Visit note: radio-control car maker, spare parts and kit supply

The customer needs a waterproof mini digital servo. It steers the car or shifts its gearbox, in mud, puddles and washing-down. They expect to take 100,000 a year.

**What it must fit**
- Chassis opening 30.5 x 15 mm. The servo goes in from above and hangs by its mounting ears.
- Ears for the customer's rubber bushes: four 4.0 mm eyes on 36.8 x 7.1 mm centres, each open to the end through a 2.7 mm slot.
- Existing horns: 25-tooth spline, 5.8 mm across and 3.8 mm long, held by a 2.6 mm tapping screw.
- Receiver: three 0.64 mm square pins at 2.54 mm pitch (ground, supply, signal). At least 180 mm of lead outside the case.
- Overall height, base to top of the spline, no more than 40 mm.
- Mass with lead no more than 25 g.

**What it must do**
- At 6 V: 0.18 N m at stall, 0.07 N m sustained, 430°/s unloaded.
- Carry 0.4 kg on a 15 mm horn for long periods.
- Turn 100° for a 1 to 2 ms pulse, with 180° between its end stops.
- Run on a nominal 4.8 to 6 V. A freshly charged five-cell pack gives 7.2 V, and the servo must live with that.
- Take a 50 N sideways knock at the top of the spline, through the shaft's axis, without damage.
- Hold position while powered. Nothing is asked of it with the power off.

**Environment**
- IP67, with the output turning in grit and water.

How it is built, from what and by whom is open.

**Design reasoning**

**What the car asks of the servo**

1. **Load cases.** The largest steady load is stall, 0.18 N m. The 0.4 kg load on a 15 mm horn is 0.4 x 9.81 x 0.015 = 0.059 N m, inside the 0.07 N m sustained rating. The 50 N knock bends the output shaft. The 7.2 V pack raises the motor's stall torque 7.2/6 = 1.2 times, so I check the teeth there too.

**Getting a 174:1 drive into a 30 mm case**

2. **Motor below, gears above a deck.** A 12 x 12 mm brushed motor stands upright at one end, with the position sensor under the output at the other. The gears lie above a 0.8 mm deck. Motor and gears need access from opposite sides of that deck, so the case has three parts: top, middle and cover. A two-part case would need a separate deck plate, and the bearings would then depend on one more fit.

3. **Ratio.** The motor gives 1.4 mN m at stall and 13,100 rpm at 6 V. Four meshes, 34/7 x 41/9 x 28/8 x 18/8, make 174:1. With an estimated 77% efficiency and 8 mN m of drag from shaft seal and sensor, stall is 1.4 x 174 x 0.77 - 8 = 180 mN m. Free speed is 13,100/174 = 75 rpm, or 450°/s, and about 430°/s against the drag.

4. **Four meshes, not three.** Three would need about 5.6:1 each. In this width the last wheel would be 45 teeth of module 0.25. Its tooth force of 188/5.63 = 33 N over a 4.6 mm face gives 33/(4.6 x 0.25 x 0.4) = 72 MPa, above acetal's 65 MPa yield. The last mesh I use has module 0.6: 188/5.4 = 35 N and 35/(4.6 x 0.6 x 0.3) = 42 MPa.

5. **Folded, not in line.** The four centre distances add up to 26.7 mm. Motor and sensor hang in the opening. Even with no end walls, its 30.5 mm leave 30.5 - 6 - 4.5 = 20 mm between motor and output axes. So the first and third gears share one pin, and the second stands on another, on a bridge over the motor pinion.

6. **Pins held at both ends.** At stall the third gear loads its 1 mm pin with 18 N and 37 N, 4.7 and 9 mm above its seat. Held only in the deck, the pin would see 18 x 4.7 + 37 x 9 = 418 N mm, over 4,000 MPa. Held in the top case as well, it sees about 95 N mm, or 1,000 MPa, which hardened bearing steel stands. The second pin's upper socket is a slot 1.15 mm long, which takes up scatter between the two mouldings.

7. **Gear materials.** The motor pinion is brass. The wheels then alternate: PA6, acetal, PA6-GF30, acetal. The glass-filled one carries the highest estimated root stress, 74 to 79 MPa.

**Keeping a knock off the sensor**

8. **Output bearings.** The output gear, spline and shaft are one acetal moulding. It runs in a bronze bush in the top case and in a hub on the deck, 11.1 mm apart between centres. A 50 N knock puts 50 x 17.6/11.1 = 79 N on the bush. Bending at the bush is 50 x 6.5 = 325 N mm, or 17 MPa.

9. **Sensor.** A 5 kilohm potentiometer with a 220° track covers the 180° travel. The gear grips only the last 0.5 mm of its shaft, so the bearings take side loads first. A lug under the output wheel meets ribs on the deck at ±90°. At stall that contact carries about 188/3.7 = 51 N.

**Three ways for water to get in**

10. **Seams.** A silicone ring, 0.55 x 0.95 mm, lies in a 0.7 mm deep groove at each seam, squeezed by 26%. It runs inboard of the screws, so the screw holes may get wet. Outside them only about 7.2 - 5.6 - 0.9 = 0.7 mm of wall is left, and the groove alone takes 0.7 mm.

11. **Shaft.** A greased 5.5 x 0.8 mm O-ring sits above the bush, squeezed by 16%. The horn screw's hole is blind, with 1.2 mm of solid acetal between it and the sensor's socket.

12. **Lead.** The three wires are split apart inside a TPU grommet moulded round each one. A grommet over the flat lead would leave the valleys between wires open. It sits in a slot in the cover's floor with its flange inside, so a pull on the lead seats it. In the end wall an outer flange would make the servo 31.1 mm long, too long for the 30.5 mm opening, and the slot would break into the lower seal.

**Electronics**

13. **Board.** One 11.7 x 12.6 mm board lies beside the motor. It carries the controller, a 3.3 V regulator and a motor bridge good for 11 V, so 7.2 V does it no harm. Two resistors, 30 and 10 kilohm, give the controller a quarter of the supply voltage to measure. A foam pad under the potentiometer presses it onto four posts. Three wires go to the potentiometer and two to the motor, with enough slack to solder the board 8 mm outside the case. No wire crosses the moving joint.

**Making, at 100,000 a year**

- Case parts: injection moulded in PA6-GF30, which takes the screw threads. Walls are 1.1 to 1.2 mm at the sides, with 0.5° draft on most faces.
- Plastic gears: injection moulded, bores and journals held to 0.02 mm, gates kept off the thrust faces.
- Motor pinion: turned and hobbed.
- Bush: sintered, oiled bronze.
- Seam seals: compression-moulded silicone.
- Grommet: moulded onto the lead.
- Label and pad: die-cut.
- Board: assembled, then lacquered once its wires are on.
- Bought: motor, potentiometer, pins, O-ring, four 1.6 x 22 mm thread-forming screws, plug, contacts and wires.

**Assembly and service**

1. Press the pinion on the motor. Bond motor and potentiometer under the deck, wires already on.
2. Push in both pins, then fit the first, second, third and output gears, greased.
3. Fit the upper seam seal. Put O-ring and bush into the top case and lower it on.
4. Stick on the pad. Solder the board in a jig that leaves 2.7 mm of lead between it and the grommet. Lacquer it, then stow it.
5. Thread the lead through the cover. Fit the cover with its seal, drawing the grommet into its slot, bedded in sealant. Drive the four screws from below, crosswise; they clamp all three case parts. Fit the plug.
6. Calibrate, leak-test and label.

For service, the same four screws free the top case, and the gears lift out, output gear first.

**Check against the brief**

- Opening 30.5 x 15 mm: met. The case is 30.2 x 14.7 mm, nothing below the ears stands out past it, and the lead goes down through the opening ahead of it. Bent sideways under the cover, at a radius of three times its wires' thickness, the lead takes 3.6 + 0.6 = 4.2 mm of the 40 - 35.5 = 4.5 mm of height to spare. Whether it stands that bend, and seals there, is to be tested.
- Ears, spline, horn screw and plug: met. Four 4.0 mm eyes on 36.8 x 7.1 mm, with 2.7 mm slots; 25 teeth, 5.8 mm across and 3.8 mm long; a 2.1 mm pilot for the 2.6 mm screw; sockets for 0.64 mm pins at 2.54 mm.
- Height: met, 35.5 mm against 40.
- Mass: 21 g estimated; to be weighed.
- Lead: met, about 200 mm outside against 180.
- Stall torque and speed at 6 V: reached by calculation with no margin; to be tested. If they fall short, the motor must change, and the teeth be worked out again.
- Sustained 0.07 N m and 0.4 kg: about 0.18 A, so 0.18² x 15 ohm = 0.5 W in the motor. Temperature in the sealed case is to be tested, and so is creep of the gear teeth under the standing load.
- Travel: 180° between stops, met. The 100° pulse response depends on the controller's program, which is still to be written; to be tested.
- 4.8 V: not shown. Stall torque falls to 1.4 x 0.8 x 174 x 0.77 - 8 = 142 mN m; the lowest supply voltage of regulator and bridge is to be checked.
- 7.2 V: met by the electronics, not shown for the gears. The first gear's pinion is estimated at 35 to 43 MPa at 6 V stall, against 45 MPa for moist PA6. At 7.2 V that becomes 42 to 52 MPa, so a stall can damage it unless the program limits the drive. The program, still to be written, therefore caps the drive at 6/7.2 = 83% on a full pack, which brings the pinion back to 35 to 43 MPa; the board measures the supply voltage for that. At worst this leaves only 2 MPa in hand on an estimate, and heat in the sealed case lowers the 45. So a warm, moist first gear is still to be tested at stall; if its teeth yield, it must change to a stronger material such as PA6-GF30.
- 50 N knock: met in the shaft, 17 MPa against 65, and 51 even if the sharp shoulder trebles it; the whole servo is to be tested.
- Holding while powered: by the control loop; to be tested.
- IP67: to be tested. The weakest place is the grommet's slot, where the floor is only 1 mm thick and the joint relies on squeeze and sealant. Grit can reach the O-ring through the 0.2 mm gap round the shaft. Its wear there, with the output turning, is to be tested too, and may call for a wiper ahead of it.

Two more points stay open. There is no clutch, so a linkage blocked at full speed can strip teeth. That impact must be worked out, and the customer asked whether the linkage has a servo saver; if not, the drive needs a clutch. Free play at the horn is estimated at 2°; the customer must say whether the steering can take it.

design.py (build123d, millimetres) builds the pieces and their assembly, and ends with product, the parts list, where each made piece names the folder of its shop programs. Its other words: bodies: what moves as one, the first standing still; joins: how the copies of a body hold; joints: a tree, each at 0 in the pose drawn; stops: copies that meet at the end of a range; couples: gears, screws, belts and cables; cables: drawn only; order: each copy with the way it comes from, and how far; show: about six seconds of the product at work; yearly: how many are made in a year; spec: the ratings, loads, sizes and flows of such a product; drives: what moves each axis; tools: tool points with their payload. Part 1 of 2:

FILE: design.py
"""Waterproof mini digital servo: three-part case, four spur meshes, brushed motor, potentiometer and control board."""

import math
from collections import namedtuple

from build123d import *


# ---- Case, outside. The length lies along y, with the lead at +y
LENGTH, WIDTH, CORNER_R = 30, 14.5, 1
LOWER_SEAM, UPPER_SEAM, SHELF_Z, TOP_Z = 2.5, 19, 25.9, 30.6
DRAFT = 0.5
MIDDLE_PROUD = 0.1  # the middle case stands out at its lower, wider end
EDGE_R, BLEND_R, SMALL_R, SEAM_BREAK = 0.6, 0.4, 0.25, 0.1
SLOPE_RUN, SLOPE_ANGLE, SLOPE_R = 4, 45, 2
ROUND_END_Y = 10.8  # where the arc of the top meets the side walls
TAB_SPAN, TAB_WIDTH, TAB_Z, TAB_T = 42.6, 13.6, 22.2, 1.8
MOUNT_X, MOUNT_Y, MOUNT_D, MOUNT_SLOT = 7.1, 36.8, 4, 2.7  # four eyes for the rubber bushes of a mini servo
BOSS_FOOT_D, BOSS_TOP_D, BOSS_Z = 11.4, 9.4, 31.6
NOSE_D, NOSE_Y, NOSE_RIB_W, NOSE_RIB_Y, NOSE_RIB_R = 13, -7.55, 1.7, -14.5, 0.15
LABEL_W, LABEL_END_Y, LABEL_SINK, LABEL_T, LABEL_MARGIN = 10.6, -0.4, 0.2, 0.1, 0.1
GROOVE_W, GROOVE_DEPTH, GROOVE_FLANK = 0.9, 0.5, 30  # groove with sloping flanks round the label pad
RELIEF_DEPTH, RELIEF_R, COVER_EDGE_R = 0.9, 1.7, 0.6

# ---- Case, inside
BAY_W, BAY_L, BAY_CORNER, BAY_R = 12.3, 27.8, 3.85, 1.5  # eight-sided room, inboard of the screws
WALL, RIB_T = 1.1, 0.9
LEAD_IN, LEAD_IN_ANGLE, RIB_LEAD_IN, SMALL_LEAD_IN = 0.3, 30, 0.5, 0.15
LIP_T, LIP_PLAY, LIP_H = 0.85, 0.05, 1.5  # each lip pilots over 1.2, and has entered by 0.9 when the seal first touches
SEAL_W, SEAL_H, SEAL_GROOVE_W, SEAL_GROOVE_DEPTH = 0.55, 0.95, 0.7, 0.7  # an upright oval in a groove, squeezed by a quarter under a flat rim
FLOOR_Z, DECK_UNDER, DECK_Z, CEILING_Z = 1, 14.7, 15.5, 29.3
DECK_RIB_Z, CEILING_RIB_Z = 17.2, 28.3
SCREW_X, SCREW_Y = 11.2, 26.7
SCREW_D, SCREW_L, SCREW_PITCH, SCREW_HEAD_D, SCREW_HEAD_H = 1.6, 22, 0.5, 2.8, 0.5  # miniature pan head
SCREW_CLEAR_D, SCREW_PILOT_D, SCREW_PILOT_DEPTH, SLOPE_CORE_DEPTH = 1.7, 1.35, 5.8, 7.4

# ---- Gear train, 174:1, greased. Each wheel lies above the one before it, and the teeth grow wider with the torque.
# Nylon alternates with acetal. Pinions are shifted out; a wheel's thinning is its mesh's backlash, and the horn's free play is 2 deg.
# At stall, on one tooth, with the root's notch, all play taken up and the second pin at the far end of its slot, the roots bear:
#   mesh              pinion             wheel              contact ratio: as drawn, play taken up, centres 0.03 wide as well
#   motor to first    brass     15 MPa   PA6       25 MPa   1.27  1.15  1.06
#   first to second   PA6       35 MPa   acetal    47 MPa   1.29  1.14  1.04
#   second to third   acetal    46 MPa   PA6-GF30  74 MPa   1.30  1.13  1.05
#   third to output   PA6-GF30  40 MPa   acetal    44 MPa   1.21  1.15  1.11
# Acetal yields at 65 MPa, moist PA6 at 45, moist PA6-GF30 at 100.
Teeth = namedtuple("Teeth", "module count shift tip_d root_d thinning")
PRESSURE_ANGLE = 20
MOTOR_PINION = Teeth(0.3, 7, 0.5, 2.93, 1.65, 0)
FIRST_WHEEL = Teeth(0.3, 34, -0.5, 10.5, 9.2, 0.04)
FIRST_PINION = Teeth(0.25, 9, 0.4, 2.94, 1.88, 0)
SECOND_WHEEL = Teeth(0.25, 41, -0.2, 10.6, 9.54, 0.03)
SECOND_PINION = Teeth(0.35, 8, 0.5, 3.78, 2.26, 0)
THIRD_WHEEL = Teeth(0.35, 28, -0.5, 10.16, 8.66, 0.03)
THIRD_PINION = Teeth(0.6, 8, 0.15, 6.28, 3.78, 0)
OUTPUT_WHEEL = Teeth(0.6, 18, 0.02, 11.7, 9.28, 0.02)
OUTPUT_Y = 7.5
OUTPUT_CENTRES, PIN_CENTRES, MOTOR_CENTRES = 7.9, 6.3, 6.15
CENTRE_PIN_Y = OUTPUT_Y - OUTPUT_CENTRES
SECOND_PIN_Y, MOTOR_Y = CENTRE_PIN_Y - PIN_CENTRES, CENTRE_PIN_Y - MOTOR_CENTRES
GEAR_CLEAR, END_PLAY = 0.2, 0.15
PIN_D, CENTRE_PIN_L, CENTRE_PIN_Z, SECOND_PIN_L, SECOND_PIN_Z = 1, 14.5, 15.1, 9, 17.1
PIN_SEAT_D, PIN_HOLE_D = 1, 1.01  # each pin stands size for size in the deck, slips into the top case, and is shut in between them
PIN_SLOT_L = 1.15  # the second pin's socket is a slot along the line of centres, which takes up the scatter between the two mouldings
GEAR_BORE = 1.03  # bores and journals of the gears are held to 0.02, on ground steel that is corrected after the first shots
PIN_BOSS_D, PIN_SOCKET_D, SOCKET_RIB_L = 2.4, 2.8, 5.4
# Heights of each compound gear are counted from its underside, where its gate is sunk in a recess or dimple
FIRST_Z, FIRST_FACE, FIRST_H, FIRST_RECESS_D, FIRST_RECESS, FIRST_HUB_D, FIRST_HUB = 15.7, 0.8, 3.6, 4.2, 0.6, 5.8, 1.45
SECOND_Z, SECOND_FACE, SECOND_H, SECOND_RECESS_D, SECOND_RECESS = 17.45, 1.6, 5.6, 6.6, 0.8
SECOND_BOSS_D, SECOND_BOSS_H = 2.1, 0.25  # a thrust boss, which keeps the top case's socket off the third wheel
DIMPLE_D, DIMPLE_DEPTH, DIMPLE_X = 1, 0.3, 4
CONE_INSET, CONE_DROP = 0.05, 0.35
THIRD_FACE, THIRD_H, THIRD_HUB_D, THIRD_CORE_D, THIRD_CORE_DEPTH = 3.4, 8.5, 3.2, 6.6, 1.8
THIRD_Z = FIRST_Z + FIRST_H
CENTRE_SOCKET_Z, SECOND_SOCKET_Z = THIRD_Z + THIRD_H + END_PLAY, SECOND_Z + SECOND_H + END_PLAY
BRIDGE_D, BRIDGE_UNDER, BRIDGE_Z = 5.7, 16.85, 17.7  # carries the second pin over the motor pinion
PINION_Z, PINION_H, PINION_BORE = 15.55, 1.15, 1  # pressed on the knurled end of the shaft

# ---- Output gear and its bearings
SPLINE_D, SPLINE_ROOT_D, SPLINE_TEETH = 5.8, 5.35, 25  # 25T servo horn spline
SPLINE_Z, SPLINE_TIP_Z, SPLINE_EDGE_R, SPLINE_LAND = 31.7, 35.5, 0.5, 0.15
HORN_MOUTH_D, HORN_MOUTH_DEPTH = 3.2, 1.9
HORN_HOLE_D, HORN_HOLE_DEPTH = 2.1, 9  # pilot for the 2.6 tapping screw of a horn
OUTPUT_Z, OUTPUT_FACE, SHOULDER_D, SHANK_D, STUB_D, STUB_L = 23, 4.6, 7.6, 5.2, 3.6, 3
OUTPUT_CORE_D, OUTPUT_CORE_R, OUTPUT_CORE_DEPTH = 1, 3.15, 3
HUB_D, HUB_BORE, HUB_Z = 5.3, 3.64, 19.4  # the lower bearing, which also takes the thrust
LUG_W, LUG_R, LUG_H, TRAVEL = 2, 4.5, 3.3, 90  # the lug under the wheel meets a rib on the deck at each end of the travel
STOP_X, STOP_T, STOP_Z = 2.85, 1.3, 21.2
BUSH_Z, BUSH_L, BUSH_BORE, BUSH_D, BUSH_SEAT_D, BUSH_BOSS_D = 28, 2, 5.85, 9.1, 9, 11
BUSH_GROOVES, BUSH_GROOVE_DEPTH = 30, 0.25  # a straight knurl, which bites into the seat
O_RING_BORE, O_RING_CORD, GLAND_D, GLAND_H, SHAFT_HOLE_D = 5.5, 0.8, 7.14, 1, 6.2  # squeezed by 16 % and greased
# The socket grips the potentiometer's shaft over only 0.5, so the gear goes on and off with 20 N. The grip is at the tip, 5.5 above the collar,
# where the shaft's own play is twice the gear's: hub and bush take every side load before the sensor does.
SOCKET_D, SOCKET_TOP, GRIP_Z, GRIP_RAMP, GRIP_PRESS = 2.2, 25.3, 21.4, 1, 0.04

# ---- Motor, potentiometer and board
MOTOR_D, MOTOR_L, MOTOR_SHAFT_D = 12, 12, 1
KNURL_D, KNURL_RIDGES, KNURL_RIDGE_W = 1.1, 8, 0.05  # fine ridges on an eighth of the bore, which bite into the widest drilled bore and sink in before the pinion's rim yields
MOTOR_NOSE_D, MOTOR_NOSE_H, MOTOR_TAIL_H, MOTOR_PILOT_D, MOTOR_PLAY = 4, 0.8, 0.6, 4.02, 0.05
PEG_X, PEG_D, PEG_H = 3.75, 1.2, 0.8  # two pegs under the deck clock the can by the holes in its face
MOTOR_SEAT_D = 6.2  # a ring in the cover, 0.2 behind the can, which keeps it on its pilot and pegs
ARMATURE_D, ARMATURE_L, COMMUTATOR_D, AIR_GAP, POLE_SLOT = 8, 7, 2.6, 0.25, 1
MOTOR_TAG_X, TAG_W, TAG_T, TAG_L = 4, 1, 0.3, 1.3  # solder tags
POT_W, POT_H, POT_CORNER, POT_COLLAR_D, POT_COLLAR_H = 9, 7, 1.3, 3.6, 1.3
POT_SHAFT_D, POT_FLAT, POT_SHAFT_TOP = 2, 1.5, 22.2
POT_TAG_PITCH, POT_TAG_Z = 2, 8.5
BOARD_W, BOARD_L, BOARD_T, BOARD_CORNER, BOARD_Y, BOARD_Z = 11.7, 12.6, 0.8, 2.7, 6.3, 4.9
LEDGE_YS, LEDGE_GAP, POST_L = (4.8, 9.2), 0.2, 1.6
LEDGE_Z = BOARD_Z + BOARD_T + LEDGE_GAP
WIRE_HOLE_D, LEAD_HOLE_Y, WIRE_HOLE_Y = 0.6, 11.2, 1.2  # for stripped ends of 0.45 at most
WIRE_LOOP_R, WIRE_LOOP_Z = 1.8, 12  # slack that lets the board be soldered 8 outside the case
PAD_W, PAD_L, PAD_T, PAD_Y = 7, 5, 3, 8.3  # foam as cut, squeezed by a third

# ---- Lead. The grommet is moulded onto it: there the wires are split apart, so that the melt closes round each one and fuses to its jacket
LEAD_D, WIRE_D = 1.2, 0.6
LEAD_BEND_R, LEAD_REST_Y = 3.6, 35  # the lead leaves through the cover's floor, inside the case's outline, and bends within 4.2 below it
SPLIT_PITCH = 1.5
NECK_W, NECK_L, NECK_R, NECK_SQUEEZE = 5.4, 2.4, 1, 0.15
FLANGE_W, FLANGE_L, FLANGE_R, FLANGE_T = 6, 3.1, 1.5, 1.2  # the flange lies on the cover's floor and takes a pull on the lead
PLUG_W, PLUG_L, PLUG_T, PLUG_PITCH = 7.9, 14, 2.6, 2.54  # JR servo plug for 0.64 square pins
CONTACT_W, CONTACT_L, PLUG_PIN = 1.7, 12, 0.64
LEAD_RUN_Y, LEAD_LOOP_R, LEAD_RETURN_Y, PLUG_Y = 72, 15, 40, 56
PLUG_X = 4 * LEAD_LOOP_R

UP = (Align.CENTER, Align.CENTER, Align.MIN)
DOWN = (Align.CENTER, Align.CENTER, Align.MAX)
LEAD_HOLES = [(k * SPLIT_PITCH, LEAD_HOLE_Y) for k in (-1, 0, 1)]  # ground, supply, signal
POT_HOLES = [(k * POT_TAG_PITCH, WIRE_HOLE_Y) for k in (-1, 0, 1)]
MOTOR_HOLES = [(k * MOTOR_TAG_X, WIRE_HOLE_Y) for k in (-1, 1)]
PEGS = [(k * PEG_X, MOTOR_Y) for k in (-1, 1)]
SCREWS = [(i * SCREW_X / 2, j * SCREW_Y / 2) for i, j in ((-1, -1), (1, 1), (1, -1), (-1, 1))]


# ---- Sketches that several pieces share
def level(z):
    return Plane.XY.offset(z)


def plan(z, grow=0):
    """Outline of the case."""
    with BuildSketch(level(z)) as outline:
        RectangleRounded(WIDTH + 2 * grow, LENGTH + 2 * grow, CORNER_R + grow)
    return outline.sketch


def bay(z, grow=0):
    """Outline of the room in the case, which the lips and seals follow."""
    with BuildSketch(level(z)) as outline:
        Rectangle(BAY_W + 2 * grow, BAY_L + 2 * grow)
        chamfer(outline.vertices(), BAY_CORNER + grow * (2 - math.sqrt(2)))
        fillet(outline.vertices(), BAY_R + grow)
    return outline.sketch


def seal_groove(z):
    """Outline of the groove round a lip."""
    outer, inner = bay(z, SEAL_GROOVE_W - LIP_PLAY), bay(z, -LIP_PLAY)
    with BuildSketch(level(z)) as outline:
        add(level(z).to_local_coords(outer))
        add(level(z).to_local_coords(inner), mode=Mode.SUBTRACT)
    return outline.sketch


def shield(z, width, end_y=LABEL_END_Y):
    """Outline of the label: square toward the output, round about the nose."""
    with BuildSketch(level(z)) as outline:
        with BuildLine():
            r = width / 2
            Polyline((-r, NOSE_Y), (-r, end_y), (r, end_y), (r, NOSE_Y))
            ThreePointArc((r, NOSE_Y), (0, NOSE_Y - r), (-r, NOSE_Y))
        make_face()
    return outline.sketch


def disc(z, d, y=0, x=0):
    with BuildSketch(level(z)) as outline:
        with Locations((x, y)):
            Circle(d / 2)
    return outline.sketch


def pin_slot(z):
    """Outline of the second pin's socket: close across, where the teeth drive, and long toward the centre pin."""
    with BuildSketch(level(z)) as outline:
        with Locations((0, SECOND_PIN_Y)):
            SlotOverall(PIN_SLOT_L, PIN_HOLE_D, rotation=90)
    return outline.sketch


def polar(r, angle):
    return (r * math.cos(angle), r * math.sin(angle))


def toothed(z, teeth, index=0):
    """Involute outline with round roots; one tooth points index pitches past +y."""
    alpha = math.radians(PRESSURE_ANGLE)
    pitch_r = teeth.module * teeth.count / 2
    base_r, tip_r, root_r = pitch_r * math.cos(alpha), teeth.tip_d / 2, teeth.root_d / 2
    start_r = max(base_r, root_r + teeth.module / 2)
    thickness = teeth.module * (math.pi / 2 + 2 * teeth.shift * math.tan(alpha)) - teeth.thinning

    def half_angle(r):
        roll = math.acos(base_r / r)
        return thickness / (2 * pitch_r) + math.tan(alpha) - alpha - math.tan(roll) + roll

    radii = [start_r + (tip_r - start_r) * (k / 4) ** 1.5 for k in range(5)]
    step = 2 * math.pi / teeth.count
    with BuildSketch(level(z)) as outline:
        with BuildLine():
            for k in range(teeth.count):
                middle = math.pi / 2 + (k + index) * step
                rising = [polar(r, middle - half_angle(r)) for r in radii]
                falling = [polar(r, middle + half_angle(r)) for r in reversed(radii)]
                Spline(rising)
                ThreePointArc(rising[-1], polar(tip_r, middle), falling[0])
                Spline(falling)
                ThreePointArc(falling[-1], polar(root_r, middle + step / 2), polar(start_r, middle + step - half_angle(start_r)))
        make_face()
    return outline.sketch


def drafted(outline, height, angle=DRAFT):
    """A level sketch extruded up, or down if height is negative; its sides lean in by angle, or out if that is negative."""
    prisms = []
    for face in outline.faces():
        prism = Solid.extrude(face, (0, 0, height))
        sides = [f for f in prism.faces() if abs(f.normal_at().Z) < 0.5]
        prisms.append(prism.draft(sides, Plane(face.center(), z_dir=(0, 0, height)), angle))
    return prisms


def lead_in(z, d, way, y=0, x=0):
    """The cone that opens the mouth of a hole of diameter d, which runs up (way 1) or down (way -1) from z."""
    mouth = d / 2 + LEAD_IN * math.tan(math.radians(LEAD_IN_ANGLE))
    return Solid.make_cone(mouth, d / 2, LEAD_IN, Plane((x, y, z), z_dir=(0, 0, way)))


def rims(part, z, d, y=0, x=0):
    """The round edges of diameter d about (x, y) at height z."""
    return [e for e in part.edges().filter_by(GeomType.CIRCLE)
            if abs(e.radius - d / 2) < 0.06 and (e.arc_center - Vector(x, y, z)).length < 0.01]


def edges_at(part, z):
    return part.edges().filter_by(lambda e: all(abs((e @ t).Z - z) < 1e-4 for t in (0, 0.5, 1)))


def slope(drop=0):
    """Side view of what lies above the slope at the motor end, lowered by drop."""
    knee_y, run = -LENGTH / 2 + SLOPE_RUN, 2 * SLOPE_RUN
    top = TOP_Z - drop
    with BuildSketch(Plane.YZ) as outline:
        Polygon((knee_y - run, top - run * math.tan(math.radians(SLOPE_ANGLE))), (knee_y, top), (LENGTH, top),
                (LENGTH, SPLINE_TIP_Z), (knee_y - run, SPLINE_TIP_Z), align=None)
        fillet(outline.vertices().sort_by_distance((knee_y, top))[0], SLOPE_R)
    return outline.sketch


# ---- Case
def top_skin():
    """The top case as one solid, before it is hollowed."""
    with BuildPart() as skin:
        add(drafted(plan(TAB_Z), BOSS_Z - TAB_Z))
        extrude(slope(), WIDTH, both=True, mode=Mode.SUBTRACT)
        # Round lead end, with a shelf over each screw
        with BuildSketch(level(TAB_Z)) as corners:
            with BuildLine():
                side, end = WIDTH / 2, LENGTH / 2 - 0.1
                ThreePointArc((-side, ROUND_END_Y), (0, end), (side, ROUND_END_Y))
                Polyline((side, ROUND_END_Y), (WIDTH, ROUND_END_Y), (WIDTH, LENGTH), (-WIDTH, LENGTH), (-WIDTH, ROUND_END_Y), (-side, ROUND_END_Y))
            make_face()
        add(drafted(corners.sketch, BOSS_Z - TAB_Z, -DRAFT), mode=Mode.SUBTRACT)
        fillet([e for e in skin.edges() if TAB_Z + 1 < e.center().Z < TOP_Z - 1 and e.center().Y > 0], CORNER_R)
        roof = [f for f in skin.faces() if f.normal_at().Z > 0.5 and f.center().Z > SHELF_Z + 1]
        outer = [e for f in roof for e in f.edges() if sum(e in g.edges() for g in roof) == 1]
        fillet(outer, EDGE_R)
        with BuildPart() as shelves:
            add(drafted(plan(TAB_Z), SHELF_Z - TAB_Z))
            fillet(edges_at(shelves, SHELF_Z), BLEND_R)
        add(drafted(plan(TAB_Z), UPPER_SEAM - TAB_Z))
        # Output boss
        with Locations((0, OUTPUT_Y, TOP_Z)):
            Cone(BOSS_FOOT_D / 2, BOSS_TOP_D / 2, BOSS_Z - TOP_Z, align=UP)
        fillet(rims(skin, TOP_Z, BOSS_FOOT_D, OUTPUT_Y) + rims(skin, BOSS_Z, BOSS_TOP_D, OUTPUT_Y), EDGE_R)
        # Nose over the second gear, the groove round the label pad, and the rib that bridges it
        with BuildPart() as nose:
            add(drafted(disc(TOP_Z, NOSE_D, NOSE_Y), SHELF_Z - TOP_Z, -DRAFT))
            fillet(edges_at(nose, TOP_Z), SMALL_R)
        fillet(skin.edges(Select.LAST).filter_by(GeomType.ELLIPSE), BLEND_R)
        add(drafted(shield(TOP_Z, LABEL_W + 2 * GROOVE_W), -GROOVE_DEPTH, GROOVE_FLANK), mode=Mode.SUBTRACT)
        add(drafted(shield(TOP_Z - LABEL_SINK, LABEL_W, LABEL_END_Y - LABEL_SINK), -GROOVE_DEPTH, -GROOVE_FLANK))
        with BuildSketch(level(TOP_Z - LABEL_SINK / 2)) as outline:
            with Locations((0, NOSE_RIB_Y)):
                RectangleRounded(NOSE_RIB_W, NOSE_Y - LABEL_W / 2 - NOSE_RIB_Y + LABEL_MARGIN / 2, SMALL_R, align=(Align.CENTER, Align.MIN))
        with BuildPart() as rib:
            add(drafted(outline.sketch, SHELF_Z - TOP_Z, -DRAFT))
            fillet(rib.faces().sort_by(Axis.Z)[-1].edges(), NOSE_RIB_R)
        fillet(skin.edges(Select.LAST).filter_by(Axis.X).sort_by(Axis.Z)[0], SMALL_R)
        # Tabs
        with BuildSketch(level(TAB_Z)) as tabs:
            Rectangle(TAB_WIDTH, TAB_SPAN)
            with GridLocations(MOUNT_X, MOUNT_Y, 2, 2):
                Circle(MOUNT_D / 2, mode=Mode.SUBTRACT)
            with GridLocations(MOUNT_X, TAB_SPAN, 2, 2):
                Rectangle(MOUNT_SLOT, TAB_SPAN - MOUNT_Y, mode=Mode.SUBTRACT)
            fillet(tabs.vertices(), SMALL_R + 0.05)
        with BuildPart():
            add(drafted(tabs.sketch, TAB_T))
            fillet(faces().sort_by(Axis.Z)[-1].edges(), SMALL_R)
        fillet(edges_at(skin, TAB_Z + TAB_T).filter_by(Axis.X).sort_by(SortBy.LENGTH)[-2:], BLEND_R)
    return skin.part


def top_room():
    """The gear room in the top case, with the bosses and ribs that hang into it left standing."""
    with BuildPart() as room:
        add(drafted(bay(UPPER_SEAM), CEILING_Z - UPPER_SEAM))
        with BuildSketch(Plane.YZ):
            knee_y = -LENGTH / 2 + SLOPE_RUN + WALL / math.sin(math.radians(SLOPE_ANGLE))
            with Locations(Location((knee_y, TOP_Z), SLOPE_ANGLE)):
                Rectangle(LENGTH, LENGTH, align=(Align.CENTER, Align.MIN))
        extrude(amount=WIDTH, both=True, mode=Mode.SUBTRACT)
        add(drafted(disc(TAB_Z, NOSE_D - 2 * WALL, NOSE_Y), CEILING_Z - TAB_Z))
        with BuildSketch(level(BUSH_Z)) as outline:
            with Locations((0, OUTPUT_Y)):
                Circle(BUSH_BOSS_D / 2)
                Rectangle(WIDTH, LENGTH / 2, align=(Align.CENTER, Align.MIN))
        add(drafted(outline.sketch, TOP_Z - BUSH_Z, -DRAFT), mode=Mode.SUBTRACT)
        for y, z in ((CENTRE_PIN_Y, CENTRE_SOCKET_Z), (SECOND_PIN_Y, SECOND_SOCKET_Z)):
            add(drafted(disc(z, PIN_SOCKET_D, y), TOP_Z - z, -DRAFT), mode=Mode.SUBTRACT)
        with BuildSketch(level(CEILING_RIB_Z)) as outline:
            with Locations((0, SECOND_PIN_Y)):
                Rectangle(RIB_T, OUTPUT_Y - SECOND_PIN_Y, align=(Align.CENTER, Align.MIN))
        add(drafted(outline.sketch, TOP_Z - CEILING_RIB_Z, -DRAFT), mode=Mode.SUBTRACT)
        # Four ribs brace the long socket of the second pin
        with BuildSketch(level(SECOND_SOCKET_Z + LEAD_IN)) as outline:
            with Locations((0, SECOND_PIN_Y)):
                Rectangle(SOCKET_RIB_L, RIB_T)
                Rectangle(RIB_T, SOCKET_RIB_L)
        add(drafted(outline.sketch, TOP_Z - SECOND_SOCKET_Z, -DRAFT), mode=Mode.SUBTRACT)
    return room.part


def make_top_case():
    skin, room = top_skin(), top_room()
    with BuildPart() as case:
        add(skin)
        chamfer(edges_at(case, UPPER_SEAM), SEAM_BREAK)
        add(room, mode=Mode.SUBTRACT)
        # Bush seat, O-ring gland and shaft hole
        with Locations((0, OUTPUT_Y, BUSH_Z)):
            Cylinder(BUSH_SEAT_D / 2, BUSH_L, align=UP, mode=Mode.SUBTRACT)
            Cylinder(GLAND_D / 2, BUSH_L + GLAND_H, align=UP, mode=Mode.SUBTRACT)
            Cylinder(SHAFT_HOLE_D / 2, BOSS_Z - BUSH_Z, align=UP, mode=Mode.SUBTRACT)
        chamfer(rims(case, BUSH_Z, BUSH_SEAT_D, OUTPUT_Y), LEAD_IN)
        chamfer(rims(case, BUSH_Z + BUSH_L, GLAND_D, OUTPUT_Y), SMALL_LEAD_IN)
        # A hole for the centre pin and a slot for the second pin
        with Locations((0, CENTRE_PIN_Y, CENTRE_SOCKET_Z)):
            Cylinder(PIN_HOLE_D / 2, CENTRE_PIN_Z + CENTRE_PIN_L + END_PLAY - CENTRE_SOCKET_Z, align=UP, mode=Mode.SUBTRACT)
        add(lead_in(CENTRE_SOCKET_Z, PIN_HOLE_D, 1, CENTRE_PIN_Y), mode=Mode.SUBTRACT)
        extrude(pin_slot(SECOND_SOCKET_Z), SECOND_PIN_Z + SECOND_PIN_L + END_PLAY - SECOND_SOCKET_Z, mode=Mode.SUBTRACT)
        add(drafted(pin_slot(SECOND_SOCKET_Z + LEAD_IN), -LEAD_IN, -LEAD_IN_ANGLE), mode=Mode.SUBTRACT)
        for x, y in SCREWS:
            add(drafted(disc(UPPER_SEAM, SCREW_PILOT_D, y, x), SCREW_PILOT_DEPTH if y > 0 else SLOPE_CORE_DEPTH), mode=Mode.SUBTRACT)
            chamfer(rims(case, UPPER_SEAM, SCREW_PILOT_D, y, x), LEAD_IN)
    return case.part


def middle_room():
    """Motor pocket and board bay under the deck, with partition, ribs and pegs left standing."""
    with BuildPart() as room:
        add(drafted(bay(LOWER_SEAM), DECK_UNDER - LOWER_SEAM))
        with BuildSketch(level(DECK_UNDER)) as outline:
            with Locations((0, MOTOR_Y + MOTOR_D / 2 + MOTOR_PLAY)):
                Rectangle(WIDTH, RIB_T + SMALL_LEAD_IN, align=(Align.CENTER, Align.MIN))
        with BuildPart(mode=Mode.SUBTRACT) as partition:
            add(drafted(outline.sketch, LEDGE_Z - DECK_UNDER))
            chamfer(edges_at(partition, LEDGE_Z).sort_by(Axis.Y)[0], LEAD_IN)
        # Four ribs clock the potentiometer; their ends stop the board from lifting off its posts
        with BuildSketch(level(DECK_UNDER)) as outline:
            with Locations([(0, y) for y in LEDGE_YS]):
                Rectangle(WIDTH, WALL)
                Rectangle(POT_W + 2 * MOTOR_PLAY, WALL, mode=Mode.SUBTRACT)
        with BuildPart(mode=Mode.SUBTRACT) as ribs:
            add(drafted(outline.sketch, LEDGE_Z - DECK_UNDER))
            chamfer(edges_at(ribs, LEDGE_Z).group_by(lambda e: round(abs(e.center().X), 3))[0], RIB_LEAD_IN)
        with BuildPart(mode=Mode.SUBTRACT) as pegs:
            with Locations([(x, y, DECK_UNDER) for x, y in PEGS]):
                Cylinder(PEG_D / 2, PEG_H, align=DOWN)
            chamfer(edges_at(pegs, DECK_UNDER - PEG_H), LEAD_IN, SMALL_LEAD_IN)
    return room.part


def make_middle_case():
    room = middle_room()
    lip_top = UPPER_SEAM + LIP_H
    with BuildPart() as case:
        add(drafted(plan(LOWER_SEAM, MIDDLE_PROUD), UPPER_SEAM - LOWER_SEAM))
        # Seal groove, lip for the top case, and the gear well inside it
        add(drafted(seal_groove(UPPER_SEAM), -SEAL_GROOVE_DEPTH), mode=Mode.SUBTRACT)
        add(drafted(bay(UPPER_SEAM, -LIP_PLAY), LIP_H))
        chamfer(edges_at(case, lip_top), LEAD_IN)
        add(drafted(bay(lip_top, -LIP_T), DECK_Z - lip_top), mode=Mode.SUBTRACT)
        for wheel, y, floor in ((FIRST_WHEEL, CENTRE_PIN_Y, DECK_Z), (SECOND_WHEEL, SECOND_PIN_Y, SECOND_Z - LEAD_IN)):
            add(drafted(disc(floor, wheel.tip_d + 2 * GEAR_CLEAR, y), STOP_Z - floor, -DRAFT), mode=Mode.SUBTRACT)
        # Output hub, tied to the end wall by a rib and to the side walls by the two stops
        with BuildPart():
            add(drafted(disc(HUB_Z, HUB_D, OUTPUT_Y), DECK_Z - HUB_Z, -DRAFT))
            add(drafted(disc(DECK_Z, FIRST_WHEEL.tip_d + 2 * GEAR_CLEAR, CENTRE_PIN_Y), STOP_Z - DECK_Z, -DRAFT), mode=Mode.SUBTRACT)
        with BuildSketch(level(DECK_RIB_Z)) as outline:
            with Locations((0, OUTPUT_Y)):
                Rectangle(RIB_T, BAY_L / 2 - OUTPUT_Y, align=(Align.CENTER, Align.MIN))
        add(drafted(outline.sketch, DECK_Z - DECK_RIB_Z, -DRAFT))
        with BuildSketch(level(STOP_Z)) as outline:
            with Locations((0, OUTPUT_Y - LUG_W / 2)):
                Rectangle(BAY_W - LIP_T - LEAD_IN, STOP_T, align=(Align.CENTER, Align.MAX))
        with BuildPart():
            add(drafted(outline.sketch, DECK_Z - STOP_Z, -DRAFT))
            with Locations((0, OUTPUT_Y, HUB_Z - LEAD_IN)):
                Box(2 * STOP_X, LENGTH, STOP_Z, align=UP, mode=Mode.SUBTRACT)
        # Bridge over the motor pinion, open toward the first gear
        with BuildPart():
            add(drafted(disc(BRIDGE_Z, BRIDGE_D, MOTOR_Y), DECK_Z - BRIDGE_Z, -DRAFT))
            add(drafted(disc(SECOND_Z + SECOND_RECESS, PIN_BOSS_D, SECOND_PIN_Y), BRIDGE_Z - SECOND_Z - SECOND_RECESS, -DRAFT))
            add(drafted(disc(DECK_Z, FIRST_WHEEL.tip_d + 2 * GEAR_CLEAR, CENTRE_PIN_Y), STOP_Z - DECK_Z, -DRAFT), mode=Mode.SUBTRACT)
        add(drafted(disc(FIRST_Z + FIRST_RECESS, PIN_BOSS_D, CENTRE_PIN_Y), DECK_Z - FIRST_Z - FIRST_RECESS, -DRAFT))
        add(room, mode=Mode.SUBTRACT)
        # Pilot for the motor; one bore is the output's bearing and the potentiometer's pilot; seats for the pins
        with Locations((0, MOTOR_Y, DECK_UNDER)):
            Cylinder(MOTOR_PILOT_D / 2, BRIDGE_UNDER - DECK_UNDER, align=UP, mode=Mode.SUBTRACT)
        with Locations((0, OUTPUT_Y, DECK_UNDER)):
            Cylinder(HUB_BORE / 2, HUB_Z - DECK_UNDER, align=UP, mode=Mode.SUBTRACT)
        add([lead_in(DECK_UNDER, MOTOR_PILOT_D, 1, MOTOR_Y), lead_in(DECK_UNDER, HUB_BORE, 1, OUTPUT_Y), lead_in(HUB_Z, HUB_BORE, -1, OUTPUT_Y)], mode=Mode.SUBTRACT)
        for y, floor, mouth in ((CENTRE_PIN_Y, CENTRE_PIN_Z, FIRST_Z + FIRST_RECESS), (SECOND_PIN_Y, SECOND_PIN_Z, SECOND_Z + SECOND_RECESS)):
            with Locations((0, y, floor)):
                Cylinder(PIN_SEAT_D / 2, mouth - floor, align=UP, mode=Mode.SUBTRACT)
            add(lead_in(mouth, PIN_SEAT_D, -1, y), mode=Mode.SUBTRACT)
        # Screw holes, cored from both ends
        half = (UPPER_SEAM - LOWER_SEAM) / 2
        for x, y in SCREWS:
            for way in (half, -half):
                add(drafted(disc(LOWER_SEAM + half, SCREW_CLEAR_D, y, x), way, -DRAFT), mode=Mode.SUBTRACT)
            chamfer(rims(case, LOWER_SEAM, SCREW_CLEAR_D + 2 * half * math.tan(math.radians(DRAFT)), y, x), LEAD_IN)
    return case.part


def make_bottom_cover():
    lip_top = LOWER_SEAM + LIP_H
    with BuildPart() as cover:
        add(drafted(plan(LOWER_SEAM), -LOWER_SEAM, 2 * DRAFT))
        fillet(edges_at(cover, 0), COVER_EDGE_R)
        chamfer(edges_at(cover, LOWER_SEAM), SEAM_BREAK)
        # Corner reliefs for the screw heads
        with BuildSketch(level(RELIEF_DEPTH)) as outline:
            side = 4 * RELIEF_R
            with GridLocations(SCREW_X + side - 2 * RELIEF_R, SCREW_Y + side - 2 * RELIEF_R, 2, 2):
                RectangleRounded(side, side, RELIEF_R)
        add(drafted(outline.sketch, -RELIEF_DEPTH, -4 * DRAFT), mode=Mode.SUBTRACT)
        # Seal groove, and lip for the middle case, which leaves room for the motor
        add(drafted(seal_groove(LOWER_SEAM), -SEAL_GROOVE_DEPTH), mode=Mode.SUBTRACT)
        with BuildPart() as lip:
            add(drafted(bay(LOWER_SEAM, -LIP_PLAY), LIP_H))
            chamfer(edges_at(lip, lip_top), LEAD_IN)
            with Locations((0, MOTOR_Y, LOWER_SEAM)):
                Box(WIDTH, MOTOR_D + 2 * GEAR_CLEAR, LIP_H, align=UP, mode=Mode.SUBTRACT)
        add(drafted(bay(lip_top, -LIP_T), FLOOR_Z - lip_top), mode=Mode.SUBTRACT)
        # Ring that backs the motor, round its rear bearing
        with BuildSketch(level(FLOOR_Z)) as outline:
            with Locations((0, MOTOR_Y)):
                Circle(MOTOR_SEAT_D / 2)
                Circle(MOTOR_NOSE_D / 2 + GEAR_CLEAR, mode=Mode.SUBTRACT)
        add(drafted(outline.sketch, LOWER_SEAM - FLOOR_Z))
        # Posts on which the foam pad presses the board
        with BuildSketch(level(BOARD_Z)) as outline:
            with Locations([(0, y) for y in LEDGE_YS]):
                Rectangle(BOARD_W, POST_L)
                Rectangle(BOARD_W - 2 * RIB_T, POST_L, mode=Mode.SUBTRACT)
        add(drafted(outline.sketch, FLOOR_Z - BOARD_Z, -DRAFT))
        # Slot that squeezes the grommet's neck
        with BuildSketch(level(FLOOR_Z)) as outline:
            with Locations((0, LEAD_HOLE_Y)):
                RectangleRounded(NECK_W - 2 * NECK_SQUEEZE, NECK_L - 2 * NECK_SQUEEZE, NECK_R - NECK_SQUEEZE)
        add(drafted(outline.sketch, -FLOOR_Z), mode=Mode.SUBTRACT)
        for x, y in SCREWS:
            add(drafted(disc(LOWER_SEAM, SCREW_CLEAR_D, y, x), -LOWER_SEAM, -DRAFT), mode=Mode.SUBTRACT)
            add(lead_in(RELIEF_DEPTH, SCREW_CLEAR_D, 1, y, x), mode=Mode.SUBTRACT)
    return cover.part


def make_seam_seal():
    middle = SEAL_GROOVE_W / 2 - LIP_PLAY
    path = bay(0, middle).faces()[0].outer_wire()
    with BuildPart() as seal:
        with BuildSketch(Plane.XZ):
            with Locations((BAY_W / 2 + middle, 0)):
                Ellipse(SEAL_W / 2, SEAL_H / 2)
        sweep(path=path)
    return seal.part


def make_label():
    with BuildPart() as label:
        extrude(shield(0, LABEL_W - 2 * LABEL_MARGIN, LABEL_END_Y - LABEL_SINK - LABEL_MARGIN), LABEL_T, dir=(0, 0, 1))
    return label.part


def make_grommet():
    """Origin on the lead's axis, at the underside of the cover."""
    with BuildPart() as grommet:
        with BuildSketch():
            RectangleRounded(NECK_W, NECK_L, NECK_R)
        extrude(amount=FLOOR_Z)
        with BuildSketch(level(FLOOR_Z)):
            RectangleRounded(FLANGE_W, FLANGE_L, FLANGE_R)
        extrude(amount=FLANGE_T)
        chamfer(grommet.faces().sort_by(Axis.Z)[0].edges(), SMALL_R)
        # The three wires, split apart
        with BuildSketch():
            with GridLocations(SPLIT_PITCH, 0, 3, 1):
                Circle(LEAD_D / 2)
        extrude(amount=FLOOR_Z + FLANGE_T, mode=Mode.SUBTRACT)
    return grommet.part


# ---- Gear train; each gear stands on z = 0
def make_motor_pinion():
    """The shaft enters at the top; the teeth are chamfered at the other end, where the first wheel comes on."""
    tip_r = MOTOR_PINION.tip_d / 2
    with BuildPart() as pinion:
        extrude(toothed(0, MOTOR_PINION), PINION_H)
        with BuildSketch(Plane.XZ):
            Polygon((tip_r - LEAD_IN, 0), (tip_r + LEAD_IN, 0), (tip_r + LEAD_IN, 2 * LEAD_IN), align=None)
        revolve(axis=Axis.Z, mode=Mode.SUBTRACT)
        Hole(PINION_BORE / 2)
        chamfer(rims(pinion, PINION_H, PINION_BORE), SMALL_LEAD_IN)
    return pinion.part


def coned_pinion(teeth, bottom, top, index=0):
    """A pinion whose end falls away from just inside the roots: that leads the next wheel into mesh, and leaves a plain ring to take the thrust."""
    ring_r, tip_r = teeth.root_d / 2 - CONE_INSET, teeth.tip_d / 2 + CONE_INSET
    with BuildPart() as pinion:
        extrude(toothed(bottom, teeth, index), top - bottom)
        with BuildSketch(Plane.XZ):
            Polygon((ring_r, top), (tip_r, top - CONE_DROP), (tip_r, top), align=None)
        revolve(axis=Axis.Z, mode=Mode.SUBTRACT)
    return pinion.part


def make_first_gear():
    pinion = coned_pinion(FIRST_PINION, FIRST_HUB, FIRST_H)
    with BuildPart() as gear:
        extrude(toothed(0, FIRST_WHEEL), FIRST_FACE)
        add(drafted(disc(FIRST_FACE, FIRST_HUB_D), FIRST_HUB - FIRST_FACE))
        add(pinion)
        add(drafted(disc(0, FIRST_RECESS_D), FIRST_RECESS), mode=Mode.SUBTRACT)
        Hole(GEAR_BORE / 2)
        add(lead_in(FIRST_RECESS, GEAR_BORE, 1), mode=Mode.SUBTRACT)
    return gear.part


def make_second_gear():
    """Its recess covers the bridge."""
    pinion = coned_pinion(SECOND_PINION, SECOND_FACE, SECOND_H - SECOND_BOSS_H, 0.5)
    with BuildPart() as gear:
        extrude(toothed(0, SECOND_WHEEL), SECOND_FACE)
        add(pinion)
        extrude(disc(SECOND_H, SECOND_BOSS_D), -SECOND_BOSS_H)
        add(drafted(disc(0, SECOND_RECESS_D), SECOND_RECESS) + drafted(disc(0, DIMPLE_D, x=DIMPLE_X), DIMPLE_DEPTH), mode=Mode.SUBTRACT)
        Hole(GEAR_BORE / 2)
        add(lead_in(SECOND_RECESS, GEAR_BORE, 1), mode=Mode.SUBTRACT)
    return gear.part


def make_third_gear():
    pinion = coned_pinion(THIRD_PINION, THIRD_FACE, THIRD_H, 0.5)
    with BuildPart() as gear:
        extrude(toothed(0, THIRD_WHEEL), THIRD_FACE)
        add(pinion)
        with BuildSketch() as outline:
            Circle(THIRD_CORE_D / 2)
            Circle(THIRD_HUB_D / 2, mode=Mode.SUBTRACT)
        add(drafted(outline.sketch, THIRD_CORE_DEPTH, 2 * DRAFT), mode=Mode.SUBTRACT)
        Hole(GEAR_BORE / 2)
        add(lead_in(0, GEAR_BORE, 1), mode=Mode.SUBTRACT)
    return gear.part


def pot_socket():
    """The room for the potentiometer's shaft in the output gear. A ramp turns its flat home, and a cone leads its tip into the grip."""
    mouth, grip, top = (z - OUTPUT_Z for z in (HUB_Z - STUB_L, GRIP_Z, SOCKET_TOP))
    flat_y, grip_r, mouth_r = POT_FLAT - POT_SHAFT_D / 2, (POT_SHAFT_D - GRIP_PRESS) / 2, SOCKET_D / 2
    throat_r = mouth_r - (grip - mouth) * math.tan(math.radians(DRAFT))
    with BuildPart() as socket:
        with BuildSketch(Plane.XZ):
            Polygon((0, mouth), (mouth_r, mouth), (throat_r, grip - LEAD_IN), (grip_r, grip), (grip_r, top), (0, top), align=None)
        revolve(axis=Axis.Z)
        add(lead_in(mouth, SOCKET_D, 1))
        with BuildSketch(Plane.YZ):
            Polygon((flat_y, grip - GRIP_RAMP), (SOCKET_D, grip - 3 * GRIP_RAMP), (SOCKET_D, top), (flat_y, top), align=None)
        extrude(amount=SOCKET_D, both=True, mode=Mode.SUBTRACT)
    return socket.part


def make_output_gear():
    """The wheel's underside lies on z = 0."""
    shoulder, spline, tip, hub = (z - OUTPUT_Z for z in (BUSH_Z - END_PLAY, SPLINE_Z, SPLINE_TIP_Z, HUB_Z))
    socket = pot_socket()
    with BuildPart() as gear:
        extrude(toothed(0, OUTPUT_WHEEL), OUTPUT_FACE)
        add(drafted(disc(shoulder, SHOULDER_D), OUTPUT_FACE - shoulder, -DRAFT))
        Cylinder(SPLINE_D / 2, tip, align=UP)
        fillet(rims(gear, tip, SPLINE_D), SPLINE_EDGE_R)
        # Shank past the third wheel, and the stub that runs in the hub
        add(drafted(disc(0, SHANK_D), hub))
        extrude(disc(hub, STUB_D), -STUB_L)
        chamfer(rims(gear, hub - STUB_L, STUB_D), SMALL_LEAD_IN)
        # Horn spline
        with BuildSketch(level(spline)):
            gap = math.pi * SPLINE_D / SPLINE_TEETH - SPLINE_LAND
            depth = (SPLINE_D - SPLINE_ROOT_D) / 2
            with PolarLocations(SPLINE_ROOT_D / 2, SPLINE_TEETH):
                Polygon((0, -SPLINE_LAND / 2), (depth, -gap / 2), (depth, gap / 2), (0, SPLINE_LAND / 2), align=None)
        extrude(amount=tip - spline, mode=Mode.SUBTRACT)
        add(drafted(disc(tip, HORN_MOUTH_D), -HORN_MOUTH_DEPTH, 4 * DRAFT), mode=Mode.SUBTRACT)
        add(drafted(disc(tip - HORN_MOUTH_DEPTH, HORN_HOLE_D), HORN_MOUTH_DEPTH - HORN_HOLE_DEPTH), mode=Mode.SUBTRACT)
        chamfer(rims(gear, tip, HORN_MOUTH_D) + rims(gear, tip - HORN_MOUTH_DEPTH, HORN_HOLE_D), SMALL_LEAD_IN)
        # Core holes, one under every second tooth but at the stop lug
        with BuildSketch() as outline:
            step = 2 * 360 / OUTPUT_WHEEL.count
            with PolarLocations(OUTPUT_CORE_R, OUTPUT_WHEEL.count // 2 - 1, 90 + step, 360 - step):
                Circle(OUTPUT_CORE_D / 2)
        add(drafted(outline.sketch, OUTPUT_CORE_DEPTH), mode=Mode.SUBTRACT)
        with BuildSketch() as outline:
            Rectangle(LUG_W, LUG_R, align=(Align.CENTER, Align.MIN))
        add(drafted(outline.sketch, -LUG_H))
        add(socket, mode=Mode.SUBTRACT)
    return gear.part


def knurled(z):
    """Outline of the bush."""
    with BuildSketch(level(z)) as outline:
        Circle(BUSH_D / 2)
        with PolarLocations(BUSH_D / 2, BUSH_GROOVES):
            Circle(BUSH_GROOVE_DEPTH, mode=Mode.SUBTRACT)
    return outline.sketch


def make_output_bush():
    """The outer chamfers end in a land, so that the punches have no feather edge."""
    bore, outer = BUSH_BORE / 2, BUSH_D / 2
    face, land = outer - LEAD_IN - SMALL_R, outer - LEAD_IN
    with BuildPart() as bush:
        with BuildSketch(Plane.XZ):
            Polygon((bore, 0), (face, 0), (land, SMALL_R), (outer, SMALL_R), (outer, BUSH_L - SMALL_R), (land, BUSH_L - SMALL_R),
                    (face, BUSH_L), (bore, BUSH_L), align=None)
        revolve(axis=Axis.Z)
        extrude(knurled(0), BUSH_L, mode=Mode.INTERSECT)
        chamfer(rims(bush, 0, BUSH_BORE) + rims(bush, BUSH_L, BUSH_BORE), SMALL_LEAD_IN)
    return bush.part


# ---- Electrics
def on_board(x, y):
    """A place in the case as the board has it: the board lies with its top side facing down."""
    return (-x, y - BOARD_Y)


BOARD_OUTLINE = [(-BOARD_W / 2, -BOARD_L / 2), (BOARD_W / 2, -BOARD_L / 2), (BOARD_W / 2, BOARD_L / 2 - BOARD_CORNER),
                 (BOARD_W / 2 - BOARD_CORNER, BOARD_L / 2), (BOARD_CORNER - BOARD_W / 2, BOARD_L / 2), (-BOARD_W / 2, BOARD_L / 2 - BOARD_CORNER)]


def make_control_board():
    with BuildPart() as board:
        with BuildSketch():
            Polygon(*BOARD_OUTLINE, align=None)
            with Locations([on_board(*hole) for hole in LEAD_HOLES + POT_HOLES + MOTOR_HOLES]):
                Circle(WIRE_HOLE_D / 2, mode=Mode.SUBTRACT)
        extrude(amount=BOARD_T)
    return board.part


def make_insulating_pad():
    with BuildPart() as pad:
        with BuildSketch():
            RectangleRounded(PAD_W, PAD_L, 1)
        extrude(amount=PAD_T)
    return pad.part


# ---- Bought parts
def make_motor():
    """Can with its magnets, brush cap and tags; the front face lies on z = 0."""
    with BuildPart() as motor:
        Cylinder(MOTOR_D / 2, MOTOR_L, align=DOWN)
        fillet(rims(motor, 0, MOTOR_D), EDGE_R)
        Cylinder(MOTOR_NOSE_D / 2, MOTOR_NOSE_H, align=UP)
        with GridLocations(2 * PEG_X, 0, 2, 1):
            Cylinder(PEG_D / 2 + MOTOR_PLAY, PEG_H + END_PLAY, align=DOWN, mode=Mode.SUBTRACT)
        with Locations((0, 0, -MOTOR_L)):
            Cylinder(MOTOR_NOSE_D / 2, MOTOR_TAIL_H, align=DOWN)
            with GridLocations(2 * MOTOR_TAG_X, 0, 2, 1):
                Box(TAG_T, TAG_W, TAG_L, align=DOWN)
            Cylinder(MOTOR_SHAFT_D / 2 + 0.01, MOTOR_L + MOTOR_NOSE_H, align=UP, mode=Mode.SUBTRACT)
        with Locations((0, 0, -WALL)):
            Cylinder(ARMATURE_D / 2 + AIR_GAP, MOTOR_L - 2 * WALL, align=DOWN, mode=Mode.SUBTRACT)
    return motor.part


def make_motor_rotor():
    """Shaft with its knurl, three-pole armature and commutator."""
    with BuildPart() as rotor:
        with Locations((0, 0, END_PLAY - MOTOR_L)):
            Cylinder(MOTOR_SHAFT_D / 2, MOTOR_L - END_PLAY + PINION_Z + PINION_H - DECK_UNDER, align=UP)
        chamfer(rotor.edges().sort_by(Axis.Z)[-1], SMALL_LEAD_IN)
        with BuildSketch(level(PINION_Z - DECK_UNDER)):
            with PolarLocations(0, KNURL_RIDGES):
                Rectangle(KNURL_D, KNURL_RIDGE_W, align=(Align.MIN, Align.CENTER))
            Circle(KNURL_D / 2, mode=Mode.INTERSECT)
        extrude(amount=PINION_H - GEAR_CLEAR)
        with BuildSketch(level(-WALL - AIR_GAP)):
            Circle(ARMATURE_D / 2)
            with PolarLocations(ARMATURE_D / 2, 3):
                Rectangle(ARMATURE_D / 2, POLE_SLOT, mode=Mode.SUBTRACT)
        extrude(amount=-ARMATURE_L)
        with Locations((0, 0, WALL + END_PLAY - MOTOR_L)):
            Cylinder(COMMUTATOR_D / 2, MOTOR_L - ARMATURE_L, align=UP)
    return rotor.part


def make_potentiometer():
    """Body, collar and three tags; the front face lies on z = 0."""
    with BuildPart() as pot:
        with BuildSketch() as outline:
            Rectangle(POT_W, POT_W)
            chamfer(outline.vertices(), POT_CORNER)
        extrude(amount=-POT_H)
        Cylinder(POT_COLLAR_D / 2, POT_COLLAR_H, align=UP)
        with Locations((0, -POT_W / 2, POT_TAG_Z - DECK_UNDER)):
            with GridLocations(POT_TAG_PITCH, 0, 3, 1):
                Box(TAG_W, TAG_L, TAG_T, align=(Align.CENTER, Align.MAX, Align.CENTER))
        with Locations((0, 0, WALL - POT_H)):
            Cylinder(POT_SHAFT_D / 2 + 0.02, POT_H + POT_COLLAR_H, align=UP, mode=Mode.SUBTRACT)
    return pot.part


def make_potentiometer_shaft():
    flat_from = HUB_Z - STUB_L - DECK_UNDER
    with BuildPart() as shaft:
        extrude(disc(POT_SHAFT_TOP - DECK_UNDER, POT_SHAFT_D), WALL + END_PLAY - POT_H - POT_SHAFT_TOP + DECK_UNDER)
        chamfer(shaft.edges().sort_by(Axis.Z)[-1], LEAD_IN)
        with Locations((0, POT_FLAT - POT_SHAFT_D / 2, flat_from)):
            Box(POT_SHAFT_D, POT_SHAFT_D, POT_SHAFT_TOP, align=(Align.CENTER, Align.MIN, Align.MIN), mode=Mode.SUBTRACT)
    return shaft.part


def make_pin(length):
    with BuildPart() as pin:
        Cylinder(PIN_D / 2, length, align=UP)
        chamfer(pin.edges().filter_by(GeomType.CIRCLE), 0.1)
    return pin.part


def make_centre_pin():
    return make_pin(CENTRE_PIN_L)


def make_second_pin():
    return make_pin(SECOND_PIN_L)

def make_case_screw():
    with BuildPart() as screw:
        Cylinder(SCREW_HEAD_D / 2, SCREW_HEAD_H, align=UP)
        fillet(rims(screw, SCREW_HEAD_H, SCREW_HEAD_D), SMALL_R)
        Cylinder(SCREW_D / 2, SCREW_L, align=DOWN)
        chamfer(rims(screw, -SCREW_L, SCREW_D), LEAD_IN)
        with BuildSketch(level(SCREW_HEAD_H)):
            Rectangle(SCREW_D, 0.4)
            Rectangle(0.4, SCREW_D)
        extrude(amount=-SCREW_HEAD_H, mode=Mode.SUBTRACT)
    return screw.part


def make_shaft_seal():
    with BuildPart() as ring:
        Torus((O_RING_BORE + O_RING_CORD) / 2, O_RING_CORD / 2)
    return ring.part


def make_plug():
    """The wires enter at y = 0; two bevelled edges key it."""
    with BuildPart() as plug:
        Box(PLUG_W, PLUG_L, PLUG_T, align=(Align.CENTER, Align.MIN, Align.CENTER))
        chamfer(plug.edges().filter_by(Axis.Y).group_by(Axis.Z)[0], 0.6)
        with GridLocations(PLUG_PITCH, 0, 3, 1):
            Box(CONTACT_W, CONTACT_L + 1, CONTACT_W, align=(Align.CENTER, Align.MIN, Align.CENTER), mode=Mode.SUBTRACT)
            Box(1, PLUG_L, 1, align=(Align.CENTER, Align.MIN, Align.CENTER), mode=Mode.SUBTRACT)
            with Locations((0, PLUG_L / 2, 0)):
                Box(CONTACT_W - 0.4, 3, PLUG_T, align=UP, mode=Mode.SUBTRACT)  # latch windows
    return plug.part


def make_plug_contact():
    with BuildPart() as contact:
        Box(CONTACT_W, CONTACT_L, CONTACT_W, align=(Align.CENTER, Align.MIN, Align.CENTER))
        with Locations((0, CONTACT_L, 0)):
            Box(PLUG_PIN, CONTACT_L / 2, PLUG_PIN, align=(Align.CENTER, Align.MAX, Align.CENTER), mode=Mode.SUBTRACT)
        with BuildSketch(Plane.XZ):
            Circle(LEAD_D / 2)
        extrude(amount=-CONTACT_L / 4, mode=Mode.SUBTRACT)  # crimp barrel
    return contact.part


if __name__ == "__main__":
    seam_seal, case_screw, plug_contact = make_seam_seal(), make_case_screw(), make_plug_contact()
    assembly = Compound(children=[
        Location((0, 0, 0)) * make_middle_case(),  # Middle case-1
        Location((0, 0, 0)) * make_top_case(),  # Top case-1
        Location((0, 0, 0)) * make_bottom_cover(),  # Bottom cover-1
        *[Location((0, 0, z - SEAL_GROOVE_DEPTH / 2)) * seam_seal for z in (UPPER_SEAM, LOWER_SEAM)],  # Seam seal
        *[Location((x, y, RELIEF_DEPTH), (180, 0, 0)) * case_screw for x, y in SCREWS],  # Case screw
        Location((0, 0, TOP_Z - LABEL_SINK)) * make_label(),  # Label-1
        Location((0, MOTOR_Y, DECK_UNDER)) * make_motor(),  # Motor-1
        Location((0, MOTOR_Y, DECK_UNDER)) * make_motor_rotor(),  # Motor rotor-1
        Location((0, MOTOR_Y, PINION_Z + PINION_H), (180, 0, 0)) * make_motor_pinion(),  # Motor pinion-1
        Location((0, CENTRE_PIN_Y, CENTRE_PIN_Z)) * make_centre_pin(),  # Centre pin-1
        Location((0, SECOND_PIN_Y, SECOND_PIN_Z)) * make_second_pin(),  # Second pin-1
        Location((0, CENTRE_PIN_Y, FIRST_Z)) * make_first_gear(),  # First gear-1
        Location((0, SECOND_PIN_Y, SECOND_Z)) * make_second_gear(),  # Second gear-1
        Location((0, CENTRE_PIN_Y, THIRD_Z)) * make_third_gear(),  # Third gear-1
        Location((0, OUTPUT_Y, OUTPUT_Z)) * make_output_gear(),  # Output gear-1
        Location((0, OUTPUT_Y, BUSH_Z)) * make_output_bush(),  # Output bush-1
        Location((0, OUTPUT_Y, BUSH_Z + BUSH_L + GLAND_H / 2)) * make_shaft_seal(),  # Shaft seal-1
        Location((0, OUTPUT_Y, DECK_UNDER)) * make_potentiometer(),  # Potentiometer-1
        Location((0, OUTPUT_Y, DECK_UNDER)) * make_potentiometer_shaft(),  # Potentiometer shaft-1
        Location((0, PAD_Y, BOARD_Z + BOARD_T)) * make_insulating_pad(),  # Insulating pad-1
        Location((0, BOARD_Y, BOARD_Z + BOARD_T), (0, 180, 0)) * make_control_board(),  # Control board-1
        Location((0, LEAD_HOLE_Y, 0)) * make_grommet(),  # Grommet-1
        Location((PLUG_X, PLUG_Y, PLUG_T / 2)) * make_plug(),  # Plug-1
        *[Location((PLUG_X + k * PLUG_PITCH, PLUG_Y + 1, PLUG_T / 2)) * plug_contact for k in (-1, 0, 1)],  # Plug contact
    ])


def lead_wire(k, finish):
    """One wire of the flat lead, k places right of the middle one: from the board through the grommet to the plug."""
    side, r, floor = k * LEAD_D, LEAD_LOOP_R, LEAD_D / 2
    split, bend = k * SPLIT_PITCH, LEAD_BEND_R
    way = [((split, LEAD_HOLE_Y, BOARD_Z), (0, 0, -1)),
           ((split, LEAD_HOLE_Y, FLOOR_Z + FLANGE_T), (0, 0, -1)),
           ((split, LEAD_HOLE_Y, 0), (0, 0, -1)),
           ((split, LEAD_HOLE_Y + bend, -bend), (0, 1, 0)),
           ((side, LEAD_REST_Y, floor), (0, 1, 0)),
           ((side, LEAD_RUN_Y, floor), (0, 1, 0)),
           ((r, LEAD_RUN_Y + r - side, floor), (1, 0, 0)),
           ((2 * r - side, LEAD_RUN_Y, floor), (0, -1, 0)),
           ((2 * r - side, LEAD_RETURN_Y, floor), (0, -1, 0)),
           ((3 * r, LEAD_RETURN_Y - r - side, floor), (1, 0, 0)),
           ((PLUG_X + side, LEAD_RETURN_Y, floor), (0, 1, 0)),
           ((PLUG_X + k * PLUG_PITCH, PLUG_Y - 2, PLUG_T / 2), (0, 1, 0)),
           ((PLUG_X + k * PLUG_PITCH, PLUG_Y + 1 + CONTACT_L / 4, PLUG_T / 2), (0, 1, 0))]
    return {"d": LEAD_D, "finish": finish, "through": [["case", at, along] for at, along in way]}


def motor_wire(x, y, finish):
    """From a motor tag, under the partition, through a loop of slack on the cover's floor, and up into the board."""
    low, r = DECK_UNDER - MOTOR_L - TAG_L + WIRE_D / 2, WIRE_LOOP_R
    out = math.copysign(1, x)
    way = [((x, MOTOR_Y + TAG_W / 2, low), (0, 1, 0)),
           ((x, y + r, low), (0, 1, 0)),
           ((x - out * r, y + 2 * r, low), (-out, 0, 0)),
           ((x - 2 * out * r, y + r, low), (0, -1, 0)),
           ((x - out * r, y, low), (out, 0, 0)),
           ((x, y, low + r), (0, 0, 1)),
           ((x, y, BOARD_Z), (0, 0, 1))]
    return {"d": WIRE_D, "finish": finish, "through": [["case", at, along] for at, along in way]}


def pot_wire(x, y, finish):
    """From a potentiometer tag, up through a loop of slack beside the partition, and down into the board."""
    tag_y, r = OUTPUT_Y - POT_W / 2 - WIRE_D, WIRE_LOOP_R
    way = [((x, tag_y, POT_TAG_Z + TAG_T / 2), (0, 0, 1)),
           ((x, tag_y, WIRE_LOOP_Z), (0, 0, 1)),
           ((x + r, (tag_y + y) / 2, WIRE_LOOP_Z + r), (2 * r, y - tag_y, 0)),
           ((x + 2 * r, y, WIRE_LOOP_Z), (0, 0, -1)),
           ((x, y, BOARD_Z + BOARD_T), (0, 0, -1))]
    return {"d": WIRE_D, "finish": finish, "through": [["case", at, along] for at, along in way]}


def hinge(name, body, y, z, **more):
    return {"name": name, "type": "hinge", "on": "case", "moves": body, "at": [0, y, z], "axis": [0, 0, 1], **more}


def mesh(follows, drive, pinion, wheel, between):
    return {"follows": follows, "drive": drive, "ratio": -wheel.count / pinion.count, "between": between}


MOTOR = "brushed DC motor 12 x 12, shaft 1 with knurled end, 6 V, 13100 rpm, 1.4 mN m and 0.4 A at stall"
POTENTIOMETER = "servo potentiometer 9 mm, 5k linear, 220 deg, D shaft 2"
PLUG = "servo plug, JR type, 3 crimp sockets at 2.54, 3 A"
ABOVE, BELOW = [0, 0, 1], [0, 0, -1]

product = {
    "name": "Waterproof mini digital servo",
    "yearly": 100000,
